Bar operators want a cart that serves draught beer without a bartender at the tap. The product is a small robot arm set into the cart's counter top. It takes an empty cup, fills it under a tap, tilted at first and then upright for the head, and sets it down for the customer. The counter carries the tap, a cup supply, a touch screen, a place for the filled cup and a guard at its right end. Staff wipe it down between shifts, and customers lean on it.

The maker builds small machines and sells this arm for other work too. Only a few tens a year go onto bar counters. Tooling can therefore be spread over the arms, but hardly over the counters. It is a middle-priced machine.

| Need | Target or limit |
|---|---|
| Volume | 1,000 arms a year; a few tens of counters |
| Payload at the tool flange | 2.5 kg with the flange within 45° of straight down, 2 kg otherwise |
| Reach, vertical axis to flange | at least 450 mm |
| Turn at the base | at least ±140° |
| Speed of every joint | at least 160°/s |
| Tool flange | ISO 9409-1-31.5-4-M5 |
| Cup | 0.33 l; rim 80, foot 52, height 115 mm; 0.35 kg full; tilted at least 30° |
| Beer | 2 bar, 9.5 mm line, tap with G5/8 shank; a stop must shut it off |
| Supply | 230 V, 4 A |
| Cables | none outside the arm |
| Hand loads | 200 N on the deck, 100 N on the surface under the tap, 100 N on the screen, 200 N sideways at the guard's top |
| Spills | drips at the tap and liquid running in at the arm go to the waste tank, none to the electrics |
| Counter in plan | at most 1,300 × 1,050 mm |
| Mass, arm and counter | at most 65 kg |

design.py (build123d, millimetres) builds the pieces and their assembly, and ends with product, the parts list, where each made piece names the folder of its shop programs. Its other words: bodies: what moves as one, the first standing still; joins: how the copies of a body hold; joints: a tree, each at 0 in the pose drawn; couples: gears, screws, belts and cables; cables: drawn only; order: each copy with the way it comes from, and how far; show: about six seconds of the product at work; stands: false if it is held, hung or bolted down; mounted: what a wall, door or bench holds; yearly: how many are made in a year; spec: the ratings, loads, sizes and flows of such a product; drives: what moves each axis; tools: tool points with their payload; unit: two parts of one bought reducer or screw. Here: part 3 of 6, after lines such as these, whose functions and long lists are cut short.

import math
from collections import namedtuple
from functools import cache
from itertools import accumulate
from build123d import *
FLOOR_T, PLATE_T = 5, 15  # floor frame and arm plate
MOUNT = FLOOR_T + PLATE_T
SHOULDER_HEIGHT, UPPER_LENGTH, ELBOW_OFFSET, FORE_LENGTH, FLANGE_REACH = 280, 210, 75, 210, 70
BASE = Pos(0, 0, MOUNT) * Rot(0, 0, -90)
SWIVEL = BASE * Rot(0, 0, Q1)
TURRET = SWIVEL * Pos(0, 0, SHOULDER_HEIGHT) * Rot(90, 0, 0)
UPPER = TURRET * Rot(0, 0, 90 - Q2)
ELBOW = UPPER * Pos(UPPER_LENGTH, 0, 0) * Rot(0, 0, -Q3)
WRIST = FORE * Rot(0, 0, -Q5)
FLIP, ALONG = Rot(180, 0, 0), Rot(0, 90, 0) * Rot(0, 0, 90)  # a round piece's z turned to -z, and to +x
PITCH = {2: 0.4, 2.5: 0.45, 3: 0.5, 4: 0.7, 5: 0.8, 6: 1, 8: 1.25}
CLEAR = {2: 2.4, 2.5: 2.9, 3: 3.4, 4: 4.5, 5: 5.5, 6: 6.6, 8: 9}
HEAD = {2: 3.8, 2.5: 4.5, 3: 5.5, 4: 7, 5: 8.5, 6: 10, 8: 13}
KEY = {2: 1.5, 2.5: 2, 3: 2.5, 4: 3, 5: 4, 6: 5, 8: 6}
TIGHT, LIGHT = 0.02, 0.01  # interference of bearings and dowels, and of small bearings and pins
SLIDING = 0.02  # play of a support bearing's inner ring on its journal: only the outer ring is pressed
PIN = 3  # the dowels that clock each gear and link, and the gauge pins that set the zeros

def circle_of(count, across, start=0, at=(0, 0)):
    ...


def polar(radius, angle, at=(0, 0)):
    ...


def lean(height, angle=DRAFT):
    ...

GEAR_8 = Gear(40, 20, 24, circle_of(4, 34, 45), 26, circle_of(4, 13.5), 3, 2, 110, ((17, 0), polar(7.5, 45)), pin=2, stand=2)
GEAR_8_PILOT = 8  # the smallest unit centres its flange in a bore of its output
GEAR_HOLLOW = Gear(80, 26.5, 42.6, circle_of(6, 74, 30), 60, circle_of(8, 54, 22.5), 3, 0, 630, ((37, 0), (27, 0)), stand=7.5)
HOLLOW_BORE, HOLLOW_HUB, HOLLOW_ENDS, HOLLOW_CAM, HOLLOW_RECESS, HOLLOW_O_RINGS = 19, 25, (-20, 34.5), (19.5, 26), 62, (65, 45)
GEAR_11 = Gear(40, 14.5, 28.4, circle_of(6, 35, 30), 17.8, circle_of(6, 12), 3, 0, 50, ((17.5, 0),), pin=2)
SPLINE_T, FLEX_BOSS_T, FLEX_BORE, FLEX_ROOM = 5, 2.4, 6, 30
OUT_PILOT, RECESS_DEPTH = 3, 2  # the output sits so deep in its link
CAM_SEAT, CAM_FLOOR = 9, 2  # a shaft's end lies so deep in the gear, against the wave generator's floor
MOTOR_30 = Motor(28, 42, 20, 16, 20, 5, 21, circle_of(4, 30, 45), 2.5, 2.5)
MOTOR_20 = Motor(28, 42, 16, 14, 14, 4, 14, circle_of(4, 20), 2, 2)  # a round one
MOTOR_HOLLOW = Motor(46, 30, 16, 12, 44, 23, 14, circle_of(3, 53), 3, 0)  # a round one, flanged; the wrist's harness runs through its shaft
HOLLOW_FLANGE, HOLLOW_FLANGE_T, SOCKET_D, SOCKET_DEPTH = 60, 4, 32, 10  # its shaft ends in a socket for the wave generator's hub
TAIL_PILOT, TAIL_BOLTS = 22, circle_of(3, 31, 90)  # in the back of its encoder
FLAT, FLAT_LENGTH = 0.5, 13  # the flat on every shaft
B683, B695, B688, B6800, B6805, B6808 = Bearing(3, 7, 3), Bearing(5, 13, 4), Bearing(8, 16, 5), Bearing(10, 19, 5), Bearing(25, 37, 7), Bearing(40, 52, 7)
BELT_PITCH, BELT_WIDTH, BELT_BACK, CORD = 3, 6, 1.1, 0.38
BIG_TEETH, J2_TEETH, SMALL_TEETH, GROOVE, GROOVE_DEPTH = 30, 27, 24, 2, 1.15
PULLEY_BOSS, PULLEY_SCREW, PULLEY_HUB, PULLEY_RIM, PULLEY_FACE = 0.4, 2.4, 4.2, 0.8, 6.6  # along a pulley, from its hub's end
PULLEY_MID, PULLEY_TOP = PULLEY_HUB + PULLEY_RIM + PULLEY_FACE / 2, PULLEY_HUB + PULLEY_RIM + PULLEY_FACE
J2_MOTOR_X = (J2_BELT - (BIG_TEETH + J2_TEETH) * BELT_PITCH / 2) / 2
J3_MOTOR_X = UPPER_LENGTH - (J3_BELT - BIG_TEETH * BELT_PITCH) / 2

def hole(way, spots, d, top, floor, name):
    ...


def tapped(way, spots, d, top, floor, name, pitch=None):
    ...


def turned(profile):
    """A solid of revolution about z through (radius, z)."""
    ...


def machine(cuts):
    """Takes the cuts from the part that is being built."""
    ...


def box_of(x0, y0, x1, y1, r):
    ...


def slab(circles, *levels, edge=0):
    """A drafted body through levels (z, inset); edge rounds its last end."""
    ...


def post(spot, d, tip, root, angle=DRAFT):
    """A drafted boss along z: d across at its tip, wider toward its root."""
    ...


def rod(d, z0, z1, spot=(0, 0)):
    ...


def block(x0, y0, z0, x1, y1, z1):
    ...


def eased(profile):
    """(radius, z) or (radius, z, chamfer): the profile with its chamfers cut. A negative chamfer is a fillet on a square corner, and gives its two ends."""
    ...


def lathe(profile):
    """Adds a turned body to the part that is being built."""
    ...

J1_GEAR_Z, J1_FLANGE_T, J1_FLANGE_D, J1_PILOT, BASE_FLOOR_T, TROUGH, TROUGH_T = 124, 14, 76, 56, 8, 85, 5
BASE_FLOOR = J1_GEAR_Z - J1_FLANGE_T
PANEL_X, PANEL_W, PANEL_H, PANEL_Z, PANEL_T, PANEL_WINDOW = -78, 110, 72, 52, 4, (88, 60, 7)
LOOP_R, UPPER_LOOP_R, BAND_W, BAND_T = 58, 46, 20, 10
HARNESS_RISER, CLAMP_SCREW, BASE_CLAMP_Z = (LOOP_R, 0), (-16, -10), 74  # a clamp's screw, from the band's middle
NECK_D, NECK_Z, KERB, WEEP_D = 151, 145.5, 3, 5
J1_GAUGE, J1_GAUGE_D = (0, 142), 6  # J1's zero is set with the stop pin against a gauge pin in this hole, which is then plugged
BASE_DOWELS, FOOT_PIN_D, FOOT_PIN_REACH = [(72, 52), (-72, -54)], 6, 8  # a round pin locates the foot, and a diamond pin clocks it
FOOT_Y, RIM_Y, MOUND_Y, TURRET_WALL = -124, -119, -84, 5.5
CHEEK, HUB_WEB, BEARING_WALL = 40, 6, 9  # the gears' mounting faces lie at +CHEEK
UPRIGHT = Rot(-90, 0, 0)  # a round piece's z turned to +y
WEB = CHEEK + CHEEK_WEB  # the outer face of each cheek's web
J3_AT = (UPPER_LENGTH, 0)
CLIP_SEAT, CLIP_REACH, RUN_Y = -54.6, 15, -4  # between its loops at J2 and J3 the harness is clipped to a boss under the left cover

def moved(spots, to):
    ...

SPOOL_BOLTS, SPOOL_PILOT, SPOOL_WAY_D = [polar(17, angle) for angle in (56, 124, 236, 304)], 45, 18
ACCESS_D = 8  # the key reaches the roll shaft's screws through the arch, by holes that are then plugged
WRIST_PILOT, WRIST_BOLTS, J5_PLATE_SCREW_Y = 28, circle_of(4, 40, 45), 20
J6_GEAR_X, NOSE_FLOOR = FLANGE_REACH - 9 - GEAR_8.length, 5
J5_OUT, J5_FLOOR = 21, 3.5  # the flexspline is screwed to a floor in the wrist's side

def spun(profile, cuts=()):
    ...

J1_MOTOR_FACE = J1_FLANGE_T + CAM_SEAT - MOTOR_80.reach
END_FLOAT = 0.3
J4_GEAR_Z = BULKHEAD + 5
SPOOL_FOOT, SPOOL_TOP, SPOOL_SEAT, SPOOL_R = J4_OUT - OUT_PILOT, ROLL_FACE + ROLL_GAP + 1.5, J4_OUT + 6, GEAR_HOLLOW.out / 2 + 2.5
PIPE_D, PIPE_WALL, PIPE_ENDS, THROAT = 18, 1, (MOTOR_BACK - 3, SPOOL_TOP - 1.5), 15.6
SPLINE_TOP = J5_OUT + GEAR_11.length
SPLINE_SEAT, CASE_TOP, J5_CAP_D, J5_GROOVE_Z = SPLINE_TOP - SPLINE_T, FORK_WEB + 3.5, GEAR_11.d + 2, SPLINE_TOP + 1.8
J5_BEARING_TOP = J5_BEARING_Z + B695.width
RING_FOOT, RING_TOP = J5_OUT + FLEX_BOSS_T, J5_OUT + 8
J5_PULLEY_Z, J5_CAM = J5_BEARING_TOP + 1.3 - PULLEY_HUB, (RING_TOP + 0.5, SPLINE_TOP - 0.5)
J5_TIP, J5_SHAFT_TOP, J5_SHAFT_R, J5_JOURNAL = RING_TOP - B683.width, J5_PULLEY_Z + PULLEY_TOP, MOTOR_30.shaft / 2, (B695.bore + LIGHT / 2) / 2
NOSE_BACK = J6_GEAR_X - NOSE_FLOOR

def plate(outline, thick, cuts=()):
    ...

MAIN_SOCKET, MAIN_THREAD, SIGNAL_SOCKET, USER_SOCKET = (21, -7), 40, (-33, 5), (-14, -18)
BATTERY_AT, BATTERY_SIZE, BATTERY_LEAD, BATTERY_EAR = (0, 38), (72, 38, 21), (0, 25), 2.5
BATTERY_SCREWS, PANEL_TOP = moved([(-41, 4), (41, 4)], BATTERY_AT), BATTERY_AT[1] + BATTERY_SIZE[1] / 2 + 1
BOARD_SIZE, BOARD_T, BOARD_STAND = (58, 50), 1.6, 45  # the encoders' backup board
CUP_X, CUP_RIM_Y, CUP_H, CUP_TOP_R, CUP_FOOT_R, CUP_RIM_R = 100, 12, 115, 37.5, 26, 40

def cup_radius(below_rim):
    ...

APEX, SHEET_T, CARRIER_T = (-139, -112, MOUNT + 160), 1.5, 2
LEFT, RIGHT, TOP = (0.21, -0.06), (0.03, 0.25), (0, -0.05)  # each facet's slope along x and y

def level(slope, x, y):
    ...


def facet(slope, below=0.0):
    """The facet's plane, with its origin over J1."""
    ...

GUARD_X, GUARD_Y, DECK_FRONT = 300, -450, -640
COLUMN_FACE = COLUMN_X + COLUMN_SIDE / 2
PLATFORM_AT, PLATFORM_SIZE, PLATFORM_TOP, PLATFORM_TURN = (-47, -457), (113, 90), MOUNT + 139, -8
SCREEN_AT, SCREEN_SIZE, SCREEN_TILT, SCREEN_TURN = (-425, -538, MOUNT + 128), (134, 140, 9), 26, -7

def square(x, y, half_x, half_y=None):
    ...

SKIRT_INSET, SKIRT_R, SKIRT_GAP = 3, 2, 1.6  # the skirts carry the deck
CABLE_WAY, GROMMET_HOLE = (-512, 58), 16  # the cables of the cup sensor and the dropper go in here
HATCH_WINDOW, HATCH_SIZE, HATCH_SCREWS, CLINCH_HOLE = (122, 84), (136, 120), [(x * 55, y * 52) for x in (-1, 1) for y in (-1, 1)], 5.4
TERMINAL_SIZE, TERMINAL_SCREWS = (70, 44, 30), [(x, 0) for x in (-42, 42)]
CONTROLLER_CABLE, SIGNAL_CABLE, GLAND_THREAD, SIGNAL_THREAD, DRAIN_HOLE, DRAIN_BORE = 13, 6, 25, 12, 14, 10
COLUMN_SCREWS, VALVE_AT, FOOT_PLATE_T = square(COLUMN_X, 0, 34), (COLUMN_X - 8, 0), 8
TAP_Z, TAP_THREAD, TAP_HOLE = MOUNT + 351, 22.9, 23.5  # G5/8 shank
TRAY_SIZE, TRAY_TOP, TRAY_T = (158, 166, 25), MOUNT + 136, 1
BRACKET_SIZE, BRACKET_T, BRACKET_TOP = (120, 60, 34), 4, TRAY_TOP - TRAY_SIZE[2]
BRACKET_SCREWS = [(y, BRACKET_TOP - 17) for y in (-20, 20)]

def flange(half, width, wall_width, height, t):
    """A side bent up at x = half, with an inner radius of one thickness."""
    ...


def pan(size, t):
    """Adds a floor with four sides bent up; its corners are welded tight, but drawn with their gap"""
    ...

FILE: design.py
BRACKET_CUTS = [hole("+X", [(y, BRACKET_TOP - z) for y, z in BRACKET_SCREWS], CLEAR[4], BRACKET_SIZE[0], BRACKET_SIZE[0] - BRACKET_T - 1, "screws")]


def bracket_outline():
    with BuildSketch() as outline:
        Rectangle(BRACKET_SIZE[0] - 2 * BRACKET_T, BRACKET_SIZE[1], align=(Align.MIN, Align.CENTER))
        fillet(outline.vertices().group_by(Axis.X)[0], 10)
        with Locations((BRACKET_SIZE[0] - TRAY_SIZE[0] / 2, 0)):
            Circle(DRAIN_HOLE / 2 + 3, mode=Mode.SUBTRACT)
    return outline.sketch


def make_tray_bracket():
    """The tray lies on it, held by the nut on its drain; drawn with its top down"""
    reach, width, leg = BRACKET_SIZE
    with BuildPart() as bracket:
        extrude(bracket_outline(), BRACKET_T)
        add(flange(reach, width, width, leg, BRACKET_T))
        machine(BRACKET_CUTS)
    return bracket.part


GRID_T = 2
GRID_SIZE = (TRAY_SIZE[0] - 4, TRAY_SIZE[1] - 5, TRAY_SIZE[2] - TRAY_T)
SLOT_FIELDS, SLOT_FIELD, SLOT_PITCH, SLOT_WIDTH, SLOT_ANGLE, SLOT_MARGIN = 3, 49, 13, 4.5, 45, 13


def grid_slots():
    """Both ends of each slanted slot, in three fields."""
    half_x, half_y, rise, slots = SLOT_FIELD / 2 - 5, GRID_SIZE[1] / 2 - SLOT_MARGIN, math.tan(math.radians(SLOT_ANGLE)), []
    for field in range(SLOT_FIELDS):
        for row in range(-6, 7):
            y = row * SLOT_PITCH
            ends = [max(-half_x, (-half_y - y) / rise), min(half_x, (half_y - y) / rise)]
            slots.append([((field - 1) * SLOT_FIELD + x, y + x * rise) for x in ends])
    return slots


def grid_outline():
    with BuildSketch() as outline:
        Rectangle(GRID_SIZE[0], GRID_SIZE[1] - 4 * GRID_T)
        for a, b in grid_slots():
            SlotCenterPoint(((a[0] + b[0]) / 2, (a[1] + b[1]) / 2), b, SLOT_WIDTH, mode=Mode.SUBTRACT)
    return outline.sketch


def make_drip_grid():
    """Drawn with its top down; it stands in the tray on two legs."""
    with BuildPart() as grid:
        extrude(grid_outline(), GRID_T)
        for turn in (90, -90):
            add([Rot(0, 0, turn) * side for side in flange(GRID_SIZE[1] / 2, GRID_SIZE[0], GRID_SIZE[0], GRID_SIZE[2], GRID_T)])
    return grid.part


PLATFORM = Pos(*PLATFORM_AT, PLATFORM_TOP) * Rot(0, 0, PLATFORM_TURN)
SCREEN = Pos(*SCREEN_AT) * Rot(0, 0, SCREEN_TURN) * Rot(SCREEN_TILT, 0, 0)
SENSOR_D, BOX_WALL = 30, 2.5
STAND_SIDE, STAND_WALL, STAND_HOLE = 80, 2, 66
SCREEN_PLATE, SCREEN_PLATE_T, SCREEN_SCREWS = 100, 3, square(0, 0, 18)


def deck_under(place):
    """The deck's plane in a fitting's own axes."""
    return Plane(place.inverse() * facet(RIGHT).location)


def platform_outside():
    length, width = PLATFORM_SIZE
    return slab(box_of(-length / 2, -width / 2, length / 2, width / 2, 1.5), (-110, -lean(110, 1)), (0, 0), edge=1)


def make_platform():
    length, width = (size - 2 * BOX_WALL for size in PLATFORM_SIZE)
    with BuildPart() as box:
        add(platform_outside())
        add(slab(box_of(-length / 2, -width / 2, length / 2, width / 2, 1.5), (-BOX_WALL, 0), (-111, -lean(108, 1))), mode=Mode.SUBTRACT)
        add(post((0, 0), SENSOR_D + 4, -12, -1, 1))
        add(post((0, 0), SENSOR_D + 0.1, 0, -13, 0.6), mode=Mode.SUBTRACT)
        split(bisect_by=deck_under(PLATFORM), keep=Keep.TOP)
    return box.part


def make_screen_stand():
    with BuildPart() as stand:
        with BuildSketch(Plane.XY.offset(-SCREEN_PLATE_T)):
            RectangleRounded(STAND_SIDE, STAND_SIDE, 2 * STAND_WALL)
            RectangleRounded(STAND_SIDE - 2 * STAND_WALL, STAND_SIDE - 2 * STAND_WALL, STAND_WALL, mode=Mode.SUBTRACT)
        extrude(amount=-160)
        split(bisect_by=deck_under(SCREEN), keep=Keep.TOP)
    return stand.part


def screen_plate_outline():
    with BuildSketch() as outline:
        RectangleRounded(SCREEN_PLATE, SCREEN_PLATE, 6)
        Circle(10, mode=Mode.SUBTRACT)
        with Locations(*SCREEN_SCREWS):
            Circle(CLEAR[4] / 2, mode=Mode.SUBTRACT)
    return outline.sketch


def make_screen_plate():
    return plate(screen_plate_outline(), SCREEN_PLATE_T)


# ---------------------------------------------------------------- guard and cup dispenser
GUARD_T, GUARD_TOP, GUARD_FOOT = 15, MOUNT + 470, 12  # it ends flush with the dispenser that it carries
GUARD_PLATE_T, GUARD_CLAMP_T, GUARD_PLATE_ENDS = 6, 5, (-628, -462)
GUARD_FACE = GUARD_X - SKIRT_INSET + SHEET_T / 2 + GUARD_PLATE_T
DISPENSER_SIZE, DISPENSER_TOP, DISPENSER_Y, DISPENSER_T = (140, 268, 62), GUARD_TOP, -426, 1.5
DISPENSER = Pos(GUARD_FACE - DISPENSER_SIZE[0] / 2, DISPENSER_Y, DISPENSER_TOP) * FLIP
STACK_AT, STACK_HOLE, STACK_CUPS, NEST = (231, -455), 84, 12, 4.6
DROPPER_SCREWS = circle_of(4, 104, 45)
CATCH_Z, CATCH_T, CATCH_R, CATCH_GAP, CATCH_TIP, CATCH_TURN = MOUNT + 326, 3, 46, 74, 40, 115  # both horns are of one length
GUARD_SCREWS = [(y, z) for y in (-610, -545, -480) for z in (24, round(level(RIGHT, GUARD_X, y)) - 20)]
DISPENSER_SCREWS = [(y, DISPENSER_TOP - z) for y in (-535, -475) for z in (18, 46)]
CATCH_SCREWS = [(STACK_AT[1] + y, CATCH_Z - 20) for y in (-38, -18)]
SONAR_AT = (GUARD_Y - 19, MOUNT + 270)  # it looks at the waiting cup
GUARD_CUTS = [hole("+Z", GUARD_SCREWS + DISPENSER_SCREWS + CATCH_SCREWS, 6, GUARD_T, -1, "screws"), hole("+Z", [CABLE_WAY], 12, GUARD_T, -1, "cable way")]


def guard_outline():
    """Its x is the deck's y, and its y is height."""
    with BuildSketch() as outline:
        with Locations((DECK_FRONT, GUARD_FOOT)):
            RectangleRounded(GUARD_Y - DECK_FRONT, GUARD_TOP - GUARD_FOOT, 8, align=Align.MIN)
        with Locations(SONAR_AT):
            Circle(18.5 / 2, mode=Mode.SUBTRACT)
    return outline.sketch


def make_guard():
    return plate(guard_outline(), GUARD_T, GUARD_CUTS)


STACK_SPOT = (STACK_AT[0] - GUARD_FACE + DISPENSER_SIZE[0] / 2, DISPENSER_Y - STACK_AT[1])
DISPENSER_HOLES = [(STACK_SPOT, STACK_HOLE), *[(spot, CLEAR[4]) for spot in moved(DROPPER_SCREWS, STACK_SPOT)]]
DISPENSER_CUTS = [hole("+X", [(DISPENSER_Y - y, DISPENSER_TOP - z) for y, z in DISPENSER_SCREWS], CLEAR[5], DISPENSER_SIZE[0] / 2, DISPENSER_SIZE[0] / 2 - 2, "screws")]


def make_dispenser_housing():
    with BuildPart() as housing:
        pan(DISPENSER_SIZE, DISPENSER_T)
        add([rod(d, -1, 3, spot) for spot, d in DISPENSER_HOLES], mode=Mode.SUBTRACT)
        machine(DISPENSER_CUTS)
    return housing.part


CATCH_REACH, CATCH_TAB, CATCH_LEG = GUARD_FACE - STACK_AT[0], (8, 48), 30


def catch_outline():
    """The dropped cup hangs here by its rim, and the horns keep one that rocks. The fork slides onto its foot, rises to just under the hook, and draws it out; drawn with its top down."""
    with BuildSketch() as outline:
        Circle(CATCH_R)
        with Locations((0, CATCH_TAB[0])):
            Rectangle(CATCH_REACH - 2 * CATCH_T, CATCH_TAB[1] - CATCH_TAB[0], align=Align.MIN)
        with Locations(Rot(0, 0, -CATCH_TURN)):
            Rectangle(CATCH_TIP, 2 * CATCH_R, align=(Align.MIN, Align.CENTER))
            Rectangle(CATCH_R + 1, CATCH_GAP, align=(Align.MIN, Align.CENTER), mode=Mode.SUBTRACT)
        Circle(CUP_TOP_R + 0.1, mode=Mode.SUBTRACT)
        fillet(outline.vertices().sort_by(Axis((0, 0, 0), (*polar(1, -CATCH_TURN), 0)))[-4:], 2.5)
    return outline.sketch


CATCH_CUTS = [hole("+X", [(STACK_AT[1] - y, CATCH_Z - z) for y, z in CATCH_SCREWS], CLEAR[5], CATCH_REACH, CATCH_REACH - 4, "screws")]


def make_cup_hook():
    with BuildPart() as hook:
        extrude(catch_outline(), CATCH_T)
        wide = CATCH_TAB[1] - CATCH_TAB[0]
        add([Pos(0, sum(CATCH_TAB) / 2) * side for side in flange(CATCH_REACH, wide, wide, CATCH_LEG, CATCH_T)])
        machine(CATCH_CUTS)
    return hook.part


def guard_plate_outline(foot=FLOOR_T):
    """Welded to floor and skirt; the guard's foot is clamped to it with two rows of screws"""
    front, rear = GUARD_PLATE_ENDS
    with BuildSketch() as outline:
        Polygon((front, foot), (rear, foot), *[(y, level(RIGHT, GUARD_X, y) - 6) for y in (rear, front)], align=None)
        with Locations(CABLE_WAY):
            Circle(GROMMET_HOLE / 2 + 3, mode=Mode.SUBTRACT)
    return outline.sketch


GUARD_PLATE_CUTS = [tapped("+Z", GUARD_SCREWS, 5, GUARD_PLATE_T, -1.6, "guard screws")]


def make_guard_plate():
    return plate(guard_plate_outline(), GUARD_PLATE_T, GUARD_PLATE_CUTS)


def guard_clamp_outline():
    """It spreads the screws' load over the acrylic"""
    with BuildSketch() as outline:
        add(guard_plate_outline(GUARD_FOOT))
        fillet(outline.face().outer_wire().vertices(), 4)
        with Locations(*GUARD_SCREWS):
            Circle(CLEAR[5] / 2, mode=Mode.SUBTRACT)
    return outline.sketch


def make_guard_clamp():
    return plate(guard_clamp_outline(), GUARD_CLAMP_T)


# ---------------------------------------------------------------- bought parts
def ring(bore, d, z0, z1):
    return turned([(bore / 2, z0), (d / 2, z0), (d / 2, z1), (bore / 2, z1)])


def hexagon(across_flats, z0, z1):
    return Solid.extrude(Face(Wire.make_polygon([(*spot, z0) for spot in circle_of(6, across_flats / math.cos(math.radians(30)))])), (0, 0, z1 - z0))


def female(spots, d, z0, z1, pitch=None):
    return [{"male": False, "d": d, "pitch": pitch or PITCH[d], "from": [*spot, z0], "to": [*spot, z1]} for spot in spots]


def male(d, pitch, z0, z1):
    return [{"male": True, "d": d, "pitch": pitch, "from": [0, 0, z0], "to": [0, 0, z1]}]


@cache
def make_screw(standard, d, length):
    tip = [(0, -length), (d / 2, -length, 0.12 * d)]
    head, top = {
        "ISO4762": ([(d / 2, 0), (HEAD[d] / 2, 0), (HEAD[d] / 2, d, 0.1 * d)], d),
        "ISO7380": ([(d / 2, 0), (0.95 * d - (d > 6) * 0.6, 0), (0.95 * d - (d > 6) * 0.6, 0.08 * d), (0.8 * d, 0.28 * d), (0.4 * d, 0.55 * d)], 0.55 * d),
        "ISO10642": ([(d / 2, -0.62 * d), (1.12 * d, 0)], 0),
        "ISO4026": ([(d / 2, 0)], 0),
    }[standard]
    with BuildPart() as screw:
        lathe(tip + head + [(0, top)])
        add(hexagon(KEY[d] if standard == "ISO4762" else d * 0.55, top - 0.5 * d, top + 1), mode=Mode.SUBTRACT)
    return screw.part


@cache
def make_nut(thread, across_flats, height):
    with BuildPart() as nut:
        add(hexagon(across_flats, 0, height))
        add(rod(thread, 0, height), mode=Mode.SUBTRACT)
    return nut.part


@cache
def make_clinch_nut():
    return spun([(2, -0.9), (CLINCH_HOLE / 2, -0.9), (CLINCH_HOLE / 2, 0), (3.95, 0), (3.95, 2), (2, 2)])


@cache
def make_dowel(d, length):
    return spun([(0, 0), (d / 2, 0, 0.1 * d), (d / 2, length, 0.1 * d), (0, length)])


# The shank's size and length, the head's size and length, and the width of its lands
Diamond = namedtuple("Diamond", "d shank head reach land")
DIAMOND_2, DIAMOND_3, DIAMOND_6 = Diamond(2 + LIGHT, 4, 1.96, 4, 0.8), Diamond(PIN, 10, 2.96, 6, 1), Diamond(FOOT_PIN_D, FOOT_PIN_REACH, 5.92, FOOT_PIN_REACH, 1.8)
DIAMOND_FLANK = 30


@cache
def make_diamond_pin(size):
    """A round shank under z = 0, and a head that is relieved but for two lands at +y and -y."""
    head, slope, chamfer = size.head / 2, math.tan(math.radians(DIAMOND_FLANK)), 0.1 * size.d
    waist = size.land / 2 + slope * math.sqrt(head**2 - (size.land / 2) ** 2)
    with BuildPart() as pin:
        lathe([(0, -size.shank), (size.d / 2, -size.shank, chamfer), (size.d / 2, 0), (head, 0), (head, size.reach, chamfer), (0, size.reach)])
        with BuildSketch():
            Circle(size.d)
            Polygon((waist, 0), (0, waist / slope), (-waist, 0), (0, -waist / slope), mode=Mode.SUBTRACT)
        extrude(amount=size.reach, mode=Mode.SUBTRACT)
    return pin.part


def race(bearing):
    return bearing.bore + {3: 1.3, 5: 2.6, 8: 2.6, 10: 2.9, 25: 3.8}.get(bearing.bore, 4)


def ball_track(bearing, play=0.0):
    r, middle = race(bearing) / 2 + play, bearing.width / 2
    return [(r, middle - 1), (r - 0.5, middle), (r, middle + 1)]


@cache
def make_inner_ring(bearing):
    return spun([(bearing.bore / 2, 0), (race(bearing) / 2, 0), *ball_track(bearing), (race(bearing) / 2, bearing.width), (bearing.bore / 2, bearing.width)])


@cache
def make_outer_ring(bearing):
    """With its balls and seals."""
    inner, land = race(bearing) / 2 + 0.02, bearing.d / 2 - 1.3
    return spun([(inner, 0.3), (land, 0.3), (land, 0), (bearing.d / 2, 0), (bearing.d / 2, bearing.width), (land, bearing.width), (land, bearing.width - 0.3), (inner, bearing.width - 0.3), *ball_track(bearing, 0.02)[::-1]])


def o_ring_bore(gear):
    return gear.recess + 3


@cache
def make_o_ring(bore, stretch=0.0):
    with BuildPart() as seal:
        Torus((bore + stretch) / 2 + 0.5, 0.5)
    return seal.part


@cache
def make_shaft_seal(seal):
    """Its lip faces the grease, at z = 0."""
    bore, r, width = seal.bore / 2, seal.d / 2, seal.width
    return spun([(bore, width / 5), (bore + 1.2, 0), (bore + 1.2, width * 0.7), (r - 0.8, width * 0.7), (r - 0.8, 0), (r, 0), (r, width), (bore + 0.5, width), (bore + 0.5, width * 0.4)])


# A strain wave unit stands on its mounting face, with its output upward.
GEAR_THREAD, SEAL_SIZE, PIN_DEPTH = 10, (3, 2.5), (7, 5.5)  # of the dowel holes in housing and output


def gear_plate(gear):
    """Where the flexspline's cup ends and the bearing's inner ring begins."""
    return max(gear.length - 12, CAM_SEAT + CAM_FLOOR + gear.cam_screw + 1)


def roller_race(gear, play=0.0):
    low, high = gear_plate(gear) + 0.2, gear.length - gear.stand - SEAL_SIZE[1] - 0.2
    r = gear.out / 2 + play
    return [(r, low), (r + (high - low) / 2, (low + high) / 2), (r, high)]


def gear_screw(gear):
    return 2.5 if gear == GEAR_8 else 3


@cache
def make_gear_housing(gear):
    """The circular spline with the crossed roller bearing's outer ring."""
    top, r, seal = gear.length - gear.stand, gear.recess / 2, gear.out / 2 + SEAL_SIZE[0]
    with BuildPart() as housing:
        lathe([(r, 0), (gear.d / 2, 0, 0.4), (gear.d / 2, top, 0.4), (seal, top), (seal, top - SEAL_SIZE[1]), (gear.out / 2 + 0.05, top - SEAL_SIZE[1]), *roller_race(gear, 0.05)[::-1],
               (max(r, gear.out / 2 + 1), gear_plate(gear) + 0.2), (max(r, gear.out / 2 + 1), 11.5), (r - 0.9, 11), (r - 0.9, 3), (r, 3)])
        add([rod(gear_screw(gear), 0, GEAR_THREAD, spot) for spot in gear.bolts] + [rod(gear.pin, 0, PIN_DEPTH[0], gear.pins[0])], mode=Mode.SUBTRACT)
        add(face_groove(o_ring_bore(gear), -1, 0.8), mode=Mode.SUBTRACT)
    return housing.part


@cache
def make_gear_output(gear):
    """The flexspline's cup on the bearing's inner ring."""
    cup, plate_at = gear.recess / 2 - 1, gear_plate(gear)
    with BuildPart() as output:
        lathe([(0, plate_at), (cup - 0.5, plate_at - 0.5), (cup - 0.5, 3), (cup, 3), (cup, plate_at), (gear.out / 2 - 0.02, plate_at + 0.1), *roller_race(gear, -0.02), (gear.out / 2 - 0.02, gear.length, 0.4), (0, gear.length)])
        add([rod(gear.out_screw, plate_at - 1, gear.length, spot) for spot in gear.out_bolts] + [rod(gear.pin, gear.length - PIN_DEPTH[1], gear.length, gear.pins[1])], mode=Mode.SUBTRACT)
        if gear == GEAR_8:
            add(rod(GEAR_8_PILOT, gear.length - OUT_PILOT - 0.5, gear.length), mode=Mode.SUBTRACT)
    return output.part


@cache
def make_gear_seal(gear):
    top = gear.length - gear.stand
    return spun([(gear.out / 2, top - SEAL_SIZE[1]), (gear.out / 2 + SEAL_SIZE[0], top - SEAL_SIZE[1]), (gear.out / 2 + SEAL_SIZE[0], top - 0.2), (gear.out / 2 + 1, top - 0.2), (gear.out / 2, top - 1.5)])


@cache
def make_wave_generator(gear, shaft):
    """The cam with its thin bearing; its bore has a flat."""
    with BuildPart() as cam:
        lathe([(CLEAR[gear.cam_screw] / 2, 3), (gear.recess / 2 - 1.6, 3, 0.3), (gear.recess / 2 - 1.6, CAM_SEAT + CAM_FLOOR, 0.3), (CLEAR[gear.cam_screw] / 2, CAM_SEAT + CAM_FLOOR)])
        add(rod(shaft, 2, CAM_SEAT) - block(-9, shaft / 2 - FLAT, 0, 9, 9, 12), mode=Mode.SUBTRACT)
    return cam.part


def gear_threads(gear):
    return female(gear.bolts, gear_screw(gear), 0, GEAR_THREAD), female(gear.out_bolts, gear.out_screw, gear.length, gear_plate(gear))


def face_groove(bore, z0, z1):
    """For an O-ring of 1 mm cord."""
    return ring(bore - 0.3, bore + 2.4, z0, z1)


def make_j4_gear_housing():
    """The flexspline's hat with the crossed roller bearing's outer ring."""
    gear, top = GEAR_HOLLOW, GEAR_HOLLOW.length - GEAR_HOLLOW.stand
    cup, race_r, seal = gear.recess / 2, gear.out / 2 + 0.05, gear.out / 2 + SEAL_SIZE[0]
    with BuildPart() as housing:
        lathe([(cup - 0.5, 2.5), (HOLLOW_RECESS / 2, 2.5), (HOLLOW_RECESS / 2, 0), (gear.d / 2, 0, 0.4), (gear.d / 2, top, 0.4), (seal, top), (seal, top - SEAL_SIZE[1]), (race_r, top - SEAL_SIZE[1]),
               (race_r, 13), (race_r + 3, 10), (race_r, 7), (race_r, 3), (cup, 3), (cup, HOLLOW_CAM[1]), (cup - 0.5, HOLLOW_CAM[1])])
        add([rod(CLEAR[3], 0, top, spot) for spot in gear.bolts] + [rod(PIN, 0, PIN_DEPTH[0] + 1, gear.pins[0]), face_groove(HOLLOW_O_RINGS[0], -1, 0.8)], mode=Mode.SUBTRACT)
    return housing.part


def make_j4_gear_output():
    """The circular spline on the bearing's inner ring."""
    gear = GEAR_HOLLOW
    teeth, r = gear.recess / 2 + 0.05, gear.out / 2 - 0.02
    with BuildPart() as output:
        lathe([(teeth + 1.5, 4.5), (r, 4.5), (r, 7), (r + 3, 10), (r, 13), (r, gear.length, 0.4), (teeth, gear.length), (teeth, HOLLOW_CAM[0]), (teeth + 1.5, HOLLOW_CAM[0])])
        add([rod(gear.out_screw, gear.length - 8, gear.length, spot) for spot in gear.out_bolts] + [rod(PIN, gear.length - PIN_DEPTH[1], gear.length, gear.pins[1])], mode=Mode.SUBTRACT)
        add(face_groove(HOLLOW_O_RINGS[1], gear.length - 0.8, gear.length + 1), mode=Mode.SUBTRACT)
    return output.part


def make_hollow_wave_generator():
    """The cam is one with a hardened hollow shaft, whose rear hub has a flat."""
    (back, front), (low, high), hub, r = HOLLOW_ENDS, HOLLOW_CAM, HOLLOW_HUB / 2, GEAR_HOLLOW.recess / 2 - 0.6
    with BuildPart() as cam:
        lathe([(HOLLOW_BORE / 2, back), (hub, back, 0.3), (hub, low), (r, low, 0.3), (r, high, 0.3), (hub, high), (hub, front - 1.5), (hub - 0.5, front), (HOLLOW_BORE / 2, front)])
        add(block(-9, hub - FLAT, back + SOCKET_DEPTH / 2 - 2, 9, hub + 1, back + SOCKET_DEPTH / 2 + 2), mode=Mode.SUBTRACT)
    return cam.part


# The three parts of the J5 set, at their heights in the fork
def make_j5_gear_housing():
    """The circular spline."""
    with BuildPart() as spline:
        add(ring(GEAR_11.recess, GEAR_11.d, SPLINE_SEAT, SPLINE_TOP))
        add([rod(CLEAR[2.5], SPLINE_SEAT, SPLINE_TOP, spot) for spot in GEAR_11.bolts] + [rod(GEAR_11.pin, SPLINE_SEAT, SPLINE_TOP, GEAR_11.pins[0])], mode=Mode.SUBTRACT)
    return spline.part


def make_j5_gear_output():
    """The flexspline."""
    r, boss = GEAR_11.recess / 2 - 0.05, GEAR_11.out / 2
    with BuildPart() as cup:
        lathe([(FLEX_BORE / 2, J5_OUT), (boss, J5_OUT), (boss, RING_FOOT - 0.4), (r, RING_FOOT - 0.4), (r, J5_CAM[1]), (r - 0.4, J5_CAM[1]), (r - 0.4, RING_FOOT), (FLEX_BORE / 2, RING_FOOT)])
        add([rod(CLEAR[3], J5_OUT, RING_FOOT, spot) for spot in GEAR_11.out_bolts], mode=Mode.SUBTRACT)
    return cup.part


def make_j5_wave_generator():
    """Its bore has a flat."""
    (low, high), r = J5_CAM, GEAR_11.recess / 2 - 0.55
    with BuildPart() as cam:
        lathe([(0, low), (5, low), (5, SPLINE_SEAT + 0.5), (r, SPLINE_SEAT + 0.5, 0.2), (r, high, 0.2), (0, high)])
        add(rod(2 * J5_SHAFT_R, low, high) - block(-4, J5_SHAFT_R - FLAT, low, 4, 4, high - 0.6), mode=Mode.SUBTRACT)
    return cam.part


def make_wrist_shim():
    return spun([(B6805.bore / 2, 0), (WRIST_PILOT / 2 - 0.25, 0), (WRIST_PILOT / 2 - 0.25, END_FLOAT), (B6805.bore / 2, END_FLOAT)])


# A motor's face lies on z = 0 and its shaft points up. Its two keyed sockets are drawn with their plugs in: they face backward on the 40 mm frames, and +y on the others.
def motor_section(motor, less=0.0):
    with BuildSketch() as section:
        if motor in (MOTOR_20, MOTOR_HOLLOW):
            Circle(motor.side / 2 - less)
        else:
            Rectangle(motor.side - 2 * less, motor.side - 2 * less)
            chamfer(section.vertices(), motor.side * 0.075)
    return section.sketch

def motor_socket(motor, which):
    """Where the power (-1) or encoder (1) lead leaves its plug."""
    if motor == MOTOR_20:
        return 0, 12.5, -NOSE_BACK + 3.5 * which
    if motor == MOTOR_HOLLOW:
        return 0, motor.side / 2 + 5, -motor.case / 2 - 5 * which
    if motor == MOTOR_30:
        return which * motor.side * 0.3, motor.side * 0.48, -motor.case - motor.brake - 5
    return which * motor.side * 0.38, motor.side * 0.38, -motor.case - motor.brake - 13


@cache
def make_motor_stator(motor):
    with BuildPart() as stator:
        extrude(motor_section(motor), -motor.case)
        add(rod(motor.pilot - 0.03, 0, 2))
        add([rod(motor.shaft + 0.06, -motor.case, 2), rod(motor.side * 0.45 + 0.6, 5.9 - motor.case, -9.9)], mode=Mode.SUBTRACT)
        add([rod(motor.screw, -8, 0, spot) for spot in motor.bolts], mode=Mode.SUBTRACT)
        if motor == MOTOR_20:
            add(block(-9, 10.5, -NOSE_BACK - 6, 9, 15, -NOSE_BACK + 8), mode=Mode.SUBTRACT)
            add([block(-4, 10, z - 2.5, 4, y, z + 2.5) for _, y, z in (motor_socket(motor, which) for which in (-1, 1))])
    return stator.part


@cache
def make_motor_rotor(motor):
    with BuildPart() as rotor:
        lathe([(0, -motor.case - motor.brake - 4), (motor.shaft / 2, -motor.case - motor.brake - 4), (motor.shaft / 2, 6 - motor.case), (motor.side * 0.225, 6 - motor.case), (motor.side * 0.225, -10),
               (motor.shaft / 2, -10), (motor.shaft / 2, motor.reach, 0.2), (0, motor.reach)])
        add(block(-5, motor.shaft / 2 - FLAT, max(motor.reach - FLAT_LENGTH, 4), 5, 6, motor.reach), mode=Mode.SUBTRACT)
        add(rod(motor.tip_screw, motor.reach - 7, motor.reach), mode=Mode.SUBTRACT)
    return rotor.part


@cache
def make_motor_brake(motor):
    with BuildPart() as brake:
        extrude(Pos(0, 0, -motor.case) * motor_section(motor, 0.3), -motor.brake)
        add(rod(motor.shaft + 0.4, -motor.case - motor.brake, -motor.case), mode=Mode.SUBTRACT)
    return brake.part


@cache
def make_motor_encoder(motor):
    back = -motor.case - motor.brake
    with BuildPart() as encoder:
        lathe([(0, back - motor.encoder), (motor.side * 0.38, back - motor.encoder, 1.5), (motor.side * 0.38, back), (motor.shaft / 2 + 0.2, back), (motor.shaft / 2 + 0.2, back - 5), (0, back - 5)])
        for x, y, z in (motor_socket(motor, which) for which in (-1, 1) if motor != MOTOR_20):
            if motor == MOTOR_30:
                add(block(x - motor.side * 0.11, y, z - 5, x + motor.side * 0.11, motor.side * 0.15, z + 5))
            else:
                add([block(x * 0.55, y * 0.55, back - 6, x * 1.22, y * 1.22, back), rod(6.4, z, back - 6, (x, y))])
    return encoder.part


def make_hollow_stator():
    motor = MOTOR_HOLLOW
    with BuildPart() as stator:
        extrude(motor_section(motor), -motor.case)
        add([rod(HOLLOW_FLANGE, -HOLLOW_FLANGE_T, 0), rod(motor.pilot - 0.03, 0, 2), *[block(-4, 20, z - 3.5, 4, y, z + 3.5) for _, y, z in (motor_socket(motor, which) for which in (-1, 1))]])
        add([rod(motor.shaft + 0.06, -motor.case, 2), rod(motor.shaft + 6.6, 4.9 - motor.case, -5.9)], mode=Mode.SUBTRACT)
        add([rod(CLEAR[motor.screw], -HOLLOW_FLANGE_T, 0, spot) for spot in motor.bolts], mode=Mode.SUBTRACT)
    return stator.part


def make_hollow_rotor():
    """Its socket has a set screw, which bears on the hub's flat."""
    motor, bore = MOTOR_HOLLOW, HOLLOW_BORE / 2
    r, back, floor, hub = motor.shaft / 2, -motor.case - motor.brake - 8, motor.reach - SOCKET_DEPTH, (HOLLOW_HUB + SLIDING) / 2
    with BuildPart() as rotor:
        lathe([(bore, back), (r, back), (r, 5 - motor.case), (r + 3, 5 - motor.case), (r + 3, -6), (r, -6), (r, floor - 1.5), (SOCKET_D / 2, floor - 1.5), (SOCKET_D / 2, motor.reach, 0.3), (hub, motor.reach, 0.3), (hub, floor), (bore, floor)])
        add(UPRIGHT * rod(3, 0, SOCKET_D, (0, SOCKET_DEPTH / 2 - motor.reach)), mode=Mode.SUBTRACT)
    return rotor.part


def make_hollow_encoder():
    motor = MOTOR_HOLLOW
    back, inner, outer = -motor.case - motor.brake, motor.shaft / 2 + 0.2, motor.side / 2 - 4
    with BuildPart() as encoder:
        lathe([(TAIL_PILOT / 2, back - motor.encoder), (outer, back - motor.encoder, 0.5), (outer, back), (inner, back), (inner, back - 9), (TAIL_PILOT / 2, back - 9)])
        add([rod(2.5, back - motor.encoder, back - motor.encoder + 6, spot) for spot in TAIL_BOLTS], mode=Mode.SUBTRACT)
    return encoder.part


def tip_radius(teeth):
    return teeth * BELT_PITCH / math.tau - CORD


def pulley_hub(teeth):
    return tip_radius(teeth) - 4


@cache
def make_pulley(teeth, bore, rims, hubbed=True):
    """A motor's pulley guides the belt between two staked rims; a gear's has only the inner one, so that the belt slides on and off.
    One without a hub has its set screw sunk between the teeth. The gaps are drawn round"""
    r, hub, low, boss = tip_radius(teeth), pulley_hub(teeth), PULLEY_HUB + PULLEY_RIM, bore / 2 + 1.2
    inner_end = [(bore / 2, 0), (boss, 0), (boss, PULLEY_BOSS), (hub, PULLEY_BOSS), (hub, PULLEY_HUB)] if hubbed else [(bore / 2, J5_BEARING_TOP - J5_PULLEY_Z), (boss, J5_BEARING_TOP - J5_PULLEY_Z), (boss, PULLEY_HUB)]
    outer_end = [(r + 2, PULLEY_TOP), (r + 2, PULLEY_TOP + PULLEY_RIM), (bore / 2, PULLEY_TOP + PULLEY_RIM)] if rims == 2 else [(bore / 2, PULLEY_TOP)]
    with BuildPart() as pulley:
        lathe([*inner_end, (r + 2, PULLEY_HUB), (r + 2, low), (r, low), (r, PULLEY_TOP), *outer_end])
        add([rod(GROOVE, low, PULLEY_TOP, spot) for spot in circle_of(teeth, 2 * (r - GROOVE_DEPTH + GROOVE / 2), 90)], mode=Mode.SUBTRACT)
        add(UPRIGHT * (rod(3, 0, hub + 1, (0, -PULLEY_SCREW)) if hubbed else rod(3, 0, r + 1, (0, -PULLEY_MID))), mode=Mode.SUBTRACT)
    return pulley.part


def make_belt(teeth, length, far_teeth=None):
    """From the pulley at the origin to one along x, which has as many teeth unless another number is given."""
    far_teeth = far_teeth or teeth
    span, half = (length - (teeth + far_teeth) * BELT_PITCH / 2) / 2, BELT_WIDTH / 2
    ends = [(0, 0, tip_radius(teeth)), (span, 0, tip_radius(far_teeth))]
    with BuildPart() as belt:
        add(slab(ends, (-half, -BELT_BACK), (half, -BELT_BACK)))
        add(slab(ends, (-half - 1, 0), (half + 1, 0)), mode=Mode.SUBTRACT)
    return belt.part


SOCKET_BACK, SOCKET_TOP, PLUG_AXIS, PLUG_OUTLET = -18, 14, 36, 46


def make_motor_socket():
    """Its flange lies on a seal, and its lock nut is inside."""
    r = MAIN_THREAD / 2
    return spun([(0, SOCKET_BACK), (17.5, SOCKET_BACK, 0.5), (17.5, -11), (r, -11, 0.5), (r, 0), (r + 3, 0), (r + 3, 3), (r, 3), (r, SOCKET_TOP, 0.5), (r - 2, SOCKET_TOP), (r - 2, 5), (0, 5)])


def make_socket_nut():
    return spun([(MAIN_THREAD / 2, 0), (MAIN_THREAD / 2 + 2.5, 0, 0.4), (MAIN_THREAD / 2 + 2.5, 5, 0.4), (MAIN_THREAD / 2, 5)])


def make_motor_plug():
    """An angle plug, since the service hatch stands 60 mm from the socket; its cable leaves along x."""
    r = MAIN_THREAD / 2
    with BuildPart() as plug:
        lathe([(0, 5), (r - 2.1, 5), (r - 2.1, SOCKET_TOP), (r - 0.1, SOCKET_TOP), (r - 0.1, 17), (r - 2, 17), (r - 2, 21.2), (r - 1, 21.2), (r - 1, PLUG_AXIS + 16, -12), (0, PLUG_AXIS + 16)])
        add(Pos(0, 0, PLUG_AXIS) * ALONG * turned(eased([(0, 0), (11.5, 0), (11.5, PLUG_OUTLET, 2), (0, PLUG_OUTLET)])))
    return plug.part


def make_plug_nut():
    r = MAIN_THREAD / 2
    return spun([(r, 4), (r + 3, 4, 0.5), (r + 3, 21, 0.5), (r - 1.9, 21), (r - 1.9, 17), (r, 17)])


SIGNAL_AXIS, SIGNAL_OUTLET = 21, 30


def make_signal_plug():
    """An angle plug with its coupling nut; its cable leaves along -x."""
    with BuildPart() as plug:
        lathe([(0, 3), (4.4, 3), (4.4, 9), (6, 9), (6, 3), (7.4, 3, 0.4), (7.4, 13, 0.4), (6.5, 13), (6.5, SIGNAL_AXIS + 6.5, -3), (0, SIGNAL_AXIS + 6.5)])
        add(Pos(0, 0, SIGNAL_AXIS) * ALONG * turned(eased([(0, -SIGNAL_OUTLET), (5.5, -SIGNAL_OUTLET, 1.5), (5.5, 0), (0, 0)])))
    return plug.part


GLAND_LENGTH = 8


def make_cable_gland(thread, across_flats, cable_d, height):
    with BuildPart() as gland:
        lathe([(cable_d / 2, -GLAND_LENGTH), (thread / 2, -GLAND_LENGTH), (thread / 2, 4), (across_flats / 2, 4), (across_flats / 2, height, -across_flats / 6), (cable_d / 2, height)])
        add(hexagon(across_flats, 0, 4) - rod(thread, 0, 4))
    return gland.part


def make_battery_box():
    """Its lid comes off toward the service hatch; the cells are changed with the mains on, so that no count is lost."""
    long, wide, deep = BATTERY_SIZE
    ears = moved(BATTERY_SCREWS, (-BATTERY_AT[0], -BATTERY_AT[1]))
    with BuildPart() as box:
        with BuildSketch():
            RectangleRounded(long, wide, 3)
        extrude(amount=deep)
        add(block(ears[0][0] - 4, ears[0][1] - 4, 0, ears[1][0] + 4, ears[1][1] + 4, BATTERY_EAR))
        add([rod(CLEAR[3], 0, BATTERY_EAR, spot) for spot in ears], mode=Mode.SUBTRACT)
    return box.part


LUG_T, LUG_BARREL, STUD_LUG_BARREL = 0.8, (4.6, 0, 3.8), (6.2, 0, 3.8)


@cache
def make_earth_lug(screw=3, barrel=LUG_BARREL):
    """The screw is at the origin; the wires leave its barrel along z."""
    with BuildPart() as lug:
        add([rod(2 * screw, 0, LUG_T), block(0, -1.5, 0, barrel[0], 1.5, LUG_T), rod(3.2, 0, barrel[2], barrel[:2])])
        add(rod(screw + 0.2, 0, LUG_T), mode=Mode.SUBTRACT)
    return lug.part


# Under a service loop the terminal is a flat one, whose barrel is raised only enough to clear the screw heads round it
FLAT_BARREL, FLAT_BARREL_LENGTH = Pos(3.8, 0, 1.5) * Rot(0, 65, 0), 3


@cache
def make_flat_lug():
    with BuildPart() as lug:
        add([rod(6, 0, LUG_T), block(0, -1.5, 0, 5, 1.5, LUG_T), FLAT_BARREL * rod(3.2, 0, FLAT_BARREL_LENGTH)])
        add(rod(3.2, 0, LUG_T), mode=Mode.SUBTRACT)
    return lug.part


@cache
def make_user_socket():
    return spun([(0, -12), (4.5, -12), (4.5, -5), (6, -5), (6, 0), (7.5, 0), (7.5, 2), (6, 2), (6, 9, 0.4), (4.5, 9), (4.5, 3), (0, 3)])


@cache
def make_red_cap():
    return spun([(5.5, 3), (9, 3), (9, 10.5, 1.2), (0, 10.5), (0, 9), (5.5, 9)])


@cache
def make_air_fitting():
    return spun([(0.8, -10), (1.7, -10), (1.7, -4), (2.5, -4), (2.5, 0), (3.7, 0), (3.7, 6.5, 0.5), (0, 6.5), (0, 1), (0.8, 1)])


@cache
def make_spacer():
    with BuildPart() as spacer:
        add([hexagon(5.5, 0, BOARD_STAND), rod(3, -PANEL_T, 0)])
        add(rod(3, BOARD_STAND - 8, BOARD_STAND), mode=Mode.SUBTRACT)
    return spacer.part


# Every clamp closes on a split rubber liner, whose bore suits the strands that pass there: they fill 70% of it, and press into it all round
HARNESS_D, CLIP_T, CLIP_BAND, LINER_SQUEEZE, CLAMP_WIDTH, CLAMP_FOOT, BUSH_BORE = 18.6, 1.2, 0.6, 0.4, 8, 3, 13
LINER_BORES = (15.5, 13)  # in the clips of the upper arm and the elbow
WRIST_CLIP_D, WRIST_LINER_BORE = 8, 5.5
CLAMP_OPENING, CLAMP_WALL, BAND_SQUEEZE = (BAND_W + 2.6, BAND_T + 2.6, 3), 1.7, 0.6
PINCH_AT, PINCH_HALF, PINCH_GAP = (-CLAMP_OPENING[0] / 2 - 5, CLAMP_WIDTH / 2), 4.5, 1.2
CLIP_AXIS, WRIST_CLIP_AXIS = HARNESS_D / 2 + CLIP_BAND, WRIST_CLIP_D / 2 + CLIP_BAND


@cache
def make_harness_clamp():
    """The band runs along z through the origin. One screw holds the foot, and a second draws the slit shut, which presses the long sides onto the band."""
    ears, across = PINCH_AT[0] - 3, Pos(PINCH_AT[0], 0, PINCH_AT[1]) * UPRIGHT
    with BuildPart() as clamp:
        with BuildSketch():
            RectangleRounded(CLAMP_OPENING[0] + 2 * CLAMP_WALL, CLAMP_OPENING[1] + 2 * CLAMP_WALL, CLAMP_OPENING[2] + CLAMP_WALL)
            RectangleRounded(*CLAMP_OPENING, mode=Mode.SUBTRACT)
        extrude(amount=CLAMP_WIDTH)
        add([block(ears, -PINCH_HALF, 0, -CLAMP_OPENING[0] / 2 - 0.5, PINCH_HALF, CLAMP_WIDTH), rod(8, 0, CLAMP_FOOT, CLAMP_SCREW), block(ears, CLAMP_SCREW[1], 0, CLAMP_SCREW[0] + 3, -1, CLAMP_FOOT)])
        add([rod(CLEAR[3], 0, CLAMP_FOOT, CLAMP_SCREW), block(ears, -PINCH_GAP / 2, 0, 0, PINCH_GAP / 2, CLAMP_WIDTH)], mode=Mode.SUBTRACT)
        add([across * rod(3, -PINCH_HALF, 0), across * rod(CLEAR[3], 0, PINCH_HALF)], mode=Mode.SUBTRACT)
    return clamp.part


@cache
def make_flat_liner():
    """Drawn at its free size; it stands in its clamp."""
    with BuildPart() as liner:
        with BuildSketch():
            RectangleRounded(CLAMP_OPENING[0] + LINER_SQUEEZE, CLAMP_OPENING[1] + LINER_SQUEEZE, CLAMP_OPENING[2] + LINER_SQUEEZE / 2)
            RectangleRounded(BAND_W - BAND_SQUEEZE, BAND_T - BAND_SQUEEZE, 1.5, mode=Mode.SUBTRACT)
        extrude(amount=CLAMP_WIDTH)
    return liner.part


@cache
def make_harness_clip(d=HARNESS_D, reach=CLIP_REACH):
    """The screw is at the origin and draws the band's two ends together; the harness runs beside it, along x."""
    half, along = CLAMP_WIDTH / 2, Pos(0, reach, d / 2 + CLIP_BAND) * ALONG
    with BuildPart() as clip:
        add([along * rod(d + 2 * CLIP_BAND, -half, half), block(-half, -4, 0, half, reach, CLIP_T)])
        add([along * rod(d, -half, half), rod(CLEAR[3], 0, CLIP_T), block(-half, 4, CLIP_BAND - 0.05, half, reach - 1, CLIP_BAND + 0.05)], mode=Mode.SUBTRACT)
    return clip.part


@cache
def make_liner(bore, d=HARNESS_D):
    """Drawn at its free size, about its middle."""
    r, half = (d + LINER_SQUEEZE) / 2, CLAMP_WIDTH / 2
    return spun([(bore / 2, -half, -1), (r, -half), (r, half), (bore / 2, half, -1)])


def make_v_ring():
    """Its body is drawn 2% under the base's neck, onto which it is stretched, and its lip a little into the turret's foot."""
    r, top = NECK_D / 2 - 1.6, SHOULDER_HEIGHT + FOOT_Y - NECK_Z
    return spun([(r, 0), (r + 7, 0), (r + 8.5, 5.5), (r + 4, 6.5), (r + 10.5, top - 0.7), (r + 10.1, top + 0.2), (r + 1.5, 7.2), (r, 6)])


def blanking_plug(d):
    return spun([(0, -3.5), (d / 2 + 0.15, -3.5, 0.6), (d / 2 + 0.15, 3, 0.4), (0, 3)])


def make_gauge_plug():
    return blanking_plug(J1_GAUGE_D)


@cache
def make_arch_plug():
    return blanking_plug(ACCESS_D)


def make_cable_bush():
    """It grips the harness in the forearm's rear wall, and has a rounded mouth; its nose lines the roll shaft's throat and the pipe's front edge."""
    bore, nose, r = BUSH_BORE / 2, THROAT / 2 - 0.05, SPOOL_WAY_D / 2 + 0.1
    return spun([(bore, SPOOL_TOP - 5, 0.6), (nose, SPOOL_TOP - 5, 0.3), (nose, SPOOL_TOP), (r, SPOOL_TOP), (r, SPOOL_TOP + 7, 0.4), (bore, SPOOL_TOP + 7, -2)])


def make_grommet(hole_d, wall, bore):
    lip = hole_d / 2 + 1.5
    return spun([(bore / 2, -1.5), (lip, -1.5, 0.6), (lip, 0), (hole_d / 2, 0), (hole_d / 2, wall), (lip, wall), (lip, wall + 1.5, 0.6), (bore / 2, wall + 1.5)])


STUD_ENDS, STUD_COLLAR, WASHER_T, NUT_M4 = (-17, 10), 2.5, 0.8, (4, 7, 3.2)
LUG_STACK = LUG_T + WASHER_T + NUT_M4[2]


def make_earth_stud():
    """It is screwed through the plate up to its collar. Each wire has a ring terminal, a lock washer and a nut of its own, and the incoming earth lies lowest."""
    with BuildPart() as stud:
        add([rod(4, *STUD_ENDS), hexagon(7, 0, STUD_COLLAR)])
    return stud.part


def make_counter_stud():
    return spun([(0, 0), (2, 0), (2, 12, 0.48), (0, 12)])


@cache
def make_lock_washer():
    return spun([(2.15, 0), (4, 0), (4, WASHER_T), (2.15, WASHER_T)])


TAP_BODY, TAP_SHANK, SPOUT_TILT, HANDLE_TILT, BEER_BORE = 60, 26, 11, 12, 7  # the tap's z is its shank, its y is up
SPOUT, SPOUT_LENGTH = Pos(0, -4, 76) * Rot(90 - SPOUT_TILT, 0, 0), 84


def make_tap_body():
    across = Pos(0, -3, TAP_BODY) * Rot(0, 90, 0)
    with BuildPart() as tap:
        lathe([(0, -TAP_SHANK), (TAP_THREAD / 2, -TAP_SHANK, 1), (TAP_THREAD / 2, 0), (14.5, 0), (14.5, 2.5), (11, 5), (11, 9), (13, 10), (13, 30), (11.5, 32), (11.5, 45), (13.5, 47),
               (13.5, 74), (10.5, 80), (10.5, 88), (0, 88)])
        add(across * turned(eased([(0, -22), (15.5, -22, 1.5), (15.5, -17), (13, -16), (13, 16), (15.5, 17), (15.5, 22, 1.5), (0, 22)])))
        add([across * rod(4, side * 21, side * 23) for side in (-1, 1)], mode=Mode.SUBTRACT)
        add(Pos(0, 0, TAP_BODY) * UPRIGHT * turned(eased([(0, 0), (11, 0), (11, 19, 3), (0, 19)])))
        add(Pos(0, 0, 84) * Rot(-HANDLE_TILT, 0, 0) * turned(eased([(0, 0), (8, 0), (8, 10), (10, 11), (10, 19), (7.5, 20), (7.5, 22), (10.2, 23), (10.2, 27), (0, 27)])))
        add(SPOUT * turned([(0, 0), (6, 0), (6, 14), (4.5, 17), (4.5, SPOUT_LENGTH), (0, SPOUT_LENGTH)]))
        add([rod(BEER_BORE + 1, -TAP_SHANK, 80), SPOUT * rod(BEER_BORE, -4, SPOUT_LENGTH + 1)], mode=Mode.SUBTRACT)
    return tap.part


def make_tap_handle():
    with BuildPart() as handle:
        with BuildSketch(Plane.XZ):
            with BuildLine():
                Spline((9.5, 0), (13.5, 36), (10.5, 55), (4, 61))
                Polyline((4, 61), (0, 61), (0, 0), (9.5, 0))
            make_face()
        revolve(axis=Axis.Z)
    return handle.part


# The valve sits on the tap's shank, so that the line and the meter stay under pressure. Its swivel nut lies 50 mm under the column's cap:
# with that undone, valve and meter lift out on their hose
VALVE_INLET, VALVE_COIL, VALVE_REACH, METER_H, SWIVEL_NUT = 30, (14, 44), COLUMN_FACE - TAP_SHANK - VALVE_AT[0], 62, (-32, -29, -16.5)


def make_valve():
    """An angle valve: the inlet below, the coil on top, the outlet along x."""
    low, high = VALVE_COIL
    with BuildPart() as valve:
        lathe([(0, -VALVE_INLET), (13, -VALVE_INLET, 1), (13, low - 2), (5, low - 2), (5, low), (12, low), (12, high, 1.5), (0, high)])
        add(ALONG * turned([(0, 0), (7, 0), (7, VALVE_REACH - 3), (10, VALVE_REACH - 3), (10, VALVE_REACH), (0, VALVE_REACH)]))
        add([rod(13.16, -VALVE_INLET, 11 - VALVE_INLET), rod(BEER_BORE + 1, -VALVE_INLET, 5), ALONG * rod(BEER_BORE, 0, VALVE_REACH)], mode=Mode.SUBTRACT)
    return valve.part


def make_valve_nut():
    back, shoulder, front = SWIVEL_NUT
    with BuildPart() as nut:
        add(hexagon(27, back, front))
        add([rod(14.2, back, front), rod(TAP_THREAD, shoulder, front)], mode=Mode.SUBTRACT)
    return nut.part


DRAIN_THREAD, DRAIN_BARB = (-3.2, -14), -26


def make_tray_drain():
    """Its spigot is welded flush into the tray's floor."""
    return spun([(5, DRAIN_BARB), (6.35, DRAIN_BARB, 0.8), (6.35, DRAIN_THREAD[1]), (8, DRAIN_THREAD[1], 0.8), (8, 0), (DRAIN_HOLE / 2 - 0.05, 0), (DRAIN_HOLE / 2 - 0.05, TRAY_T), (5, TRAY_T)])


def make_well_drain():
    """Its spigot is welded flush into the wall."""
    bore, spigot = DRAIN_BORE / 2, DRAIN_HOLE / 2 - 0.05
    return spun([(bore, DRAIN_BARB), (6.35, DRAIN_BARB, 0.8), (6.35, -3), (8, -3), (8, 0), (spigot, 0), (spigot, SHEET_T), (bore, SHEET_T)])


def make_flow_meter():
    with BuildPart() as meter:
        lathe([(3.5, -9), (6.58, -9, 0.6), (6.58, 0), (11, 0), (11, 10), (16, 14), (16, 38), (8, 44), (8, METER_H), (3.5, METER_H)])
        add(block(12, -7, 18, 24, 7, 34))
    return meter.part


def make_platform_sensor():
    return spun([(0, -40), (SENSOR_D / 2, -40, 1), (SENSOR_D / 2, 0, 0.4), (0, 0)])


def make_sonar():
    return spun([(0, -22), (9, -22, 0.6), (9, 0), (12, 0), (12, 4), (9, 4), (9, 26, 1), (0, 26)])


DROPPER_H, DROPPER_MOTOR = 34, 83


def make_cup_dropper():
    """A vending machine's ring with its gear motor; z points down. The stack stands on four scroll cams, and each turn of them lets one cup fall"""
    with BuildPart() as dropper:
        add([rod(120, 0, DROPPER_H), block(-22, -DROPPER_MOTOR - 22, 0, 22, -50, DROPPER_H)])
        add([rod(STACK_HOLE - 2, 0, DROPPER_H), *[rod(4, 0, 10, spot) for spot in DROPPER_SCREWS]], mode=Mode.SUBTRACT)
        add([rod(16, 0, 20, spot) for spot in circle_of(4, 2 * CUP_TOP_R + 16.4)])
    return dropper.part


def make_terminal_box():
    long, wide, deep = TERMINAL_SIZE
    with BuildPart() as box:
        add([block(-long / 2, -wide / 2, 0, long / 2, wide / 2, deep), block(-long / 2 - 13, -10, 0, long / 2 + 13, 10, 8)])
        add([rod(4, 0, 8, spot) for spot in TERMINAL_SCREWS], mode=Mode.SUBTRACT)
    return box.part


def make_touch_screen():
    with BuildPart() as screen:
        with BuildSketch():
            RectangleRounded(*SCREEN_SIZE[:2], 5)
        extrude(amount=SCREEN_SIZE[2])
        with BuildSketch(Plane.XY.offset(SCREEN_SIZE[2])):
            Rectangle(SCREEN_SIZE[0] - 14, SCREEN_SIZE[1] - 14)
        extrude(amount=-0.4, mode=Mode.SUBTRACT)
        add([rod(4, 0, 6.5, spot) for spot in SCREEN_SCREWS], mode=Mode.SUBTRACT)
    return screen.part


CUP_WALL, FOAM = 0.5, (12, 36)  # the cup's rim lies on z = 0
CUP_RIBS, CUP_LUGS = (54, 66, 78), circle_of(8, 2 * CUP_FOOT_R - 3)  # stiffening rings, from the rim down, and the stacking lugs round its foot


def make_cup():
    ribs = [(cup_radius(depth - z) + out, z - depth) for depth in CUP_RIBS[::-1] for z, out in ((-1.5, 0), (-0.5, 0.5), (0.5, 0.5), (1.5, 0))]
    with BuildPart() as cup:
        lathe([(0, -CUP_H), (CUP_FOOT_R, -CUP_H), *ribs, (cup_radius(2.4), -2.4), (CUP_RIM_R, -2.4, 0.7), (CUP_RIM_R, 0, 0.7), (0, 0)])
        add([rod(5.6, -CUP_H, 7 - CUP_H, spot) for spot in CUP_LUGS])
        add(turned([(0, CUP_WALL - CUP_H), (CUP_FOOT_R - CUP_WALL, CUP_WALL - CUP_H), (CUP_TOP_R - CUP_WALL, 0), (0, 0)]), mode=Mode.SUBTRACT)
    return cup.part


def filling(low, high):
    return spun([(0, -low), (cup_radius(low) - CUP_WALL - 0.05, -low), (cup_radius(high) - CUP_WALL - 0.05, -high), (0, -high)])


def make_beer():
    return filling(CUP_H - CUP_WALL, FOAM[1])


def make_foam():
    return filling(FOAM[1], FOAM[0])


def make_cup_stack():
    top = STACK_CUPS * NEST
    rims = [spot for k in range(STACK_CUPS + 1) for spot in ((cup_radius(2.4), k * NEST - 2.4), (CUP_RIM_R, k * NEST - 2.4), (CUP_RIM_R, k * NEST), (cup_radius(2.4), k * NEST))]
    return spun([(0, -CUP_H), (CUP_FOOT_R, -CUP_H), *rims, (CUP_TOP_R - 1, top), (CUP_TOP_R - 2.5, 0), (CUP_FOOT_R - 1.5, 2 - CUP_H), (0, 2 - CUP_H)])


# ---------------------------------------------------------------- where the drives stand
def up(z):
    return Pos(0, 0, z)


J3_HUB, ROLL, NOSE_AT = UPPER * Pos(*J3_AT), ELBOW * Pos(0, ELBOW_OFFSET) * ALONG, WRIST * ALONG
MIRRORED = Rot(0, 180, 0)  # z turned to -z, with the flats still toward +y
J1_GEAR, J2_GEAR, J3_GEAR = BASE * up(J1_GEAR_Z), UPPER * up(CHEEK) * MIRRORED, J3_HUB * up(CHEEK) * MIRRORED
J1_OUTPUT, J2_OUTPUT, J3_OUTPUT = SWIVEL * up(J1_GEAR_Z), TURRET * up(CHEEK) * MIRRORED, ELBOW * up(CHEEK) * MIRRORED
J4_GEAR, J6_GEAR = ROLL * up(J4_GEAR_Z), NOSE_AT * up(J6_GEAR_X)
J1_MOTOR = BASE * up(BASE_FLOOR + J1_MOTOR_FACE) * Rot(0, 0, 90)
J2_MOTOR, J3_MOTOR = (UPPER * Pos(x, 0, WEB) for x in (J2_MOTOR_X, J3_MOTOR_X))
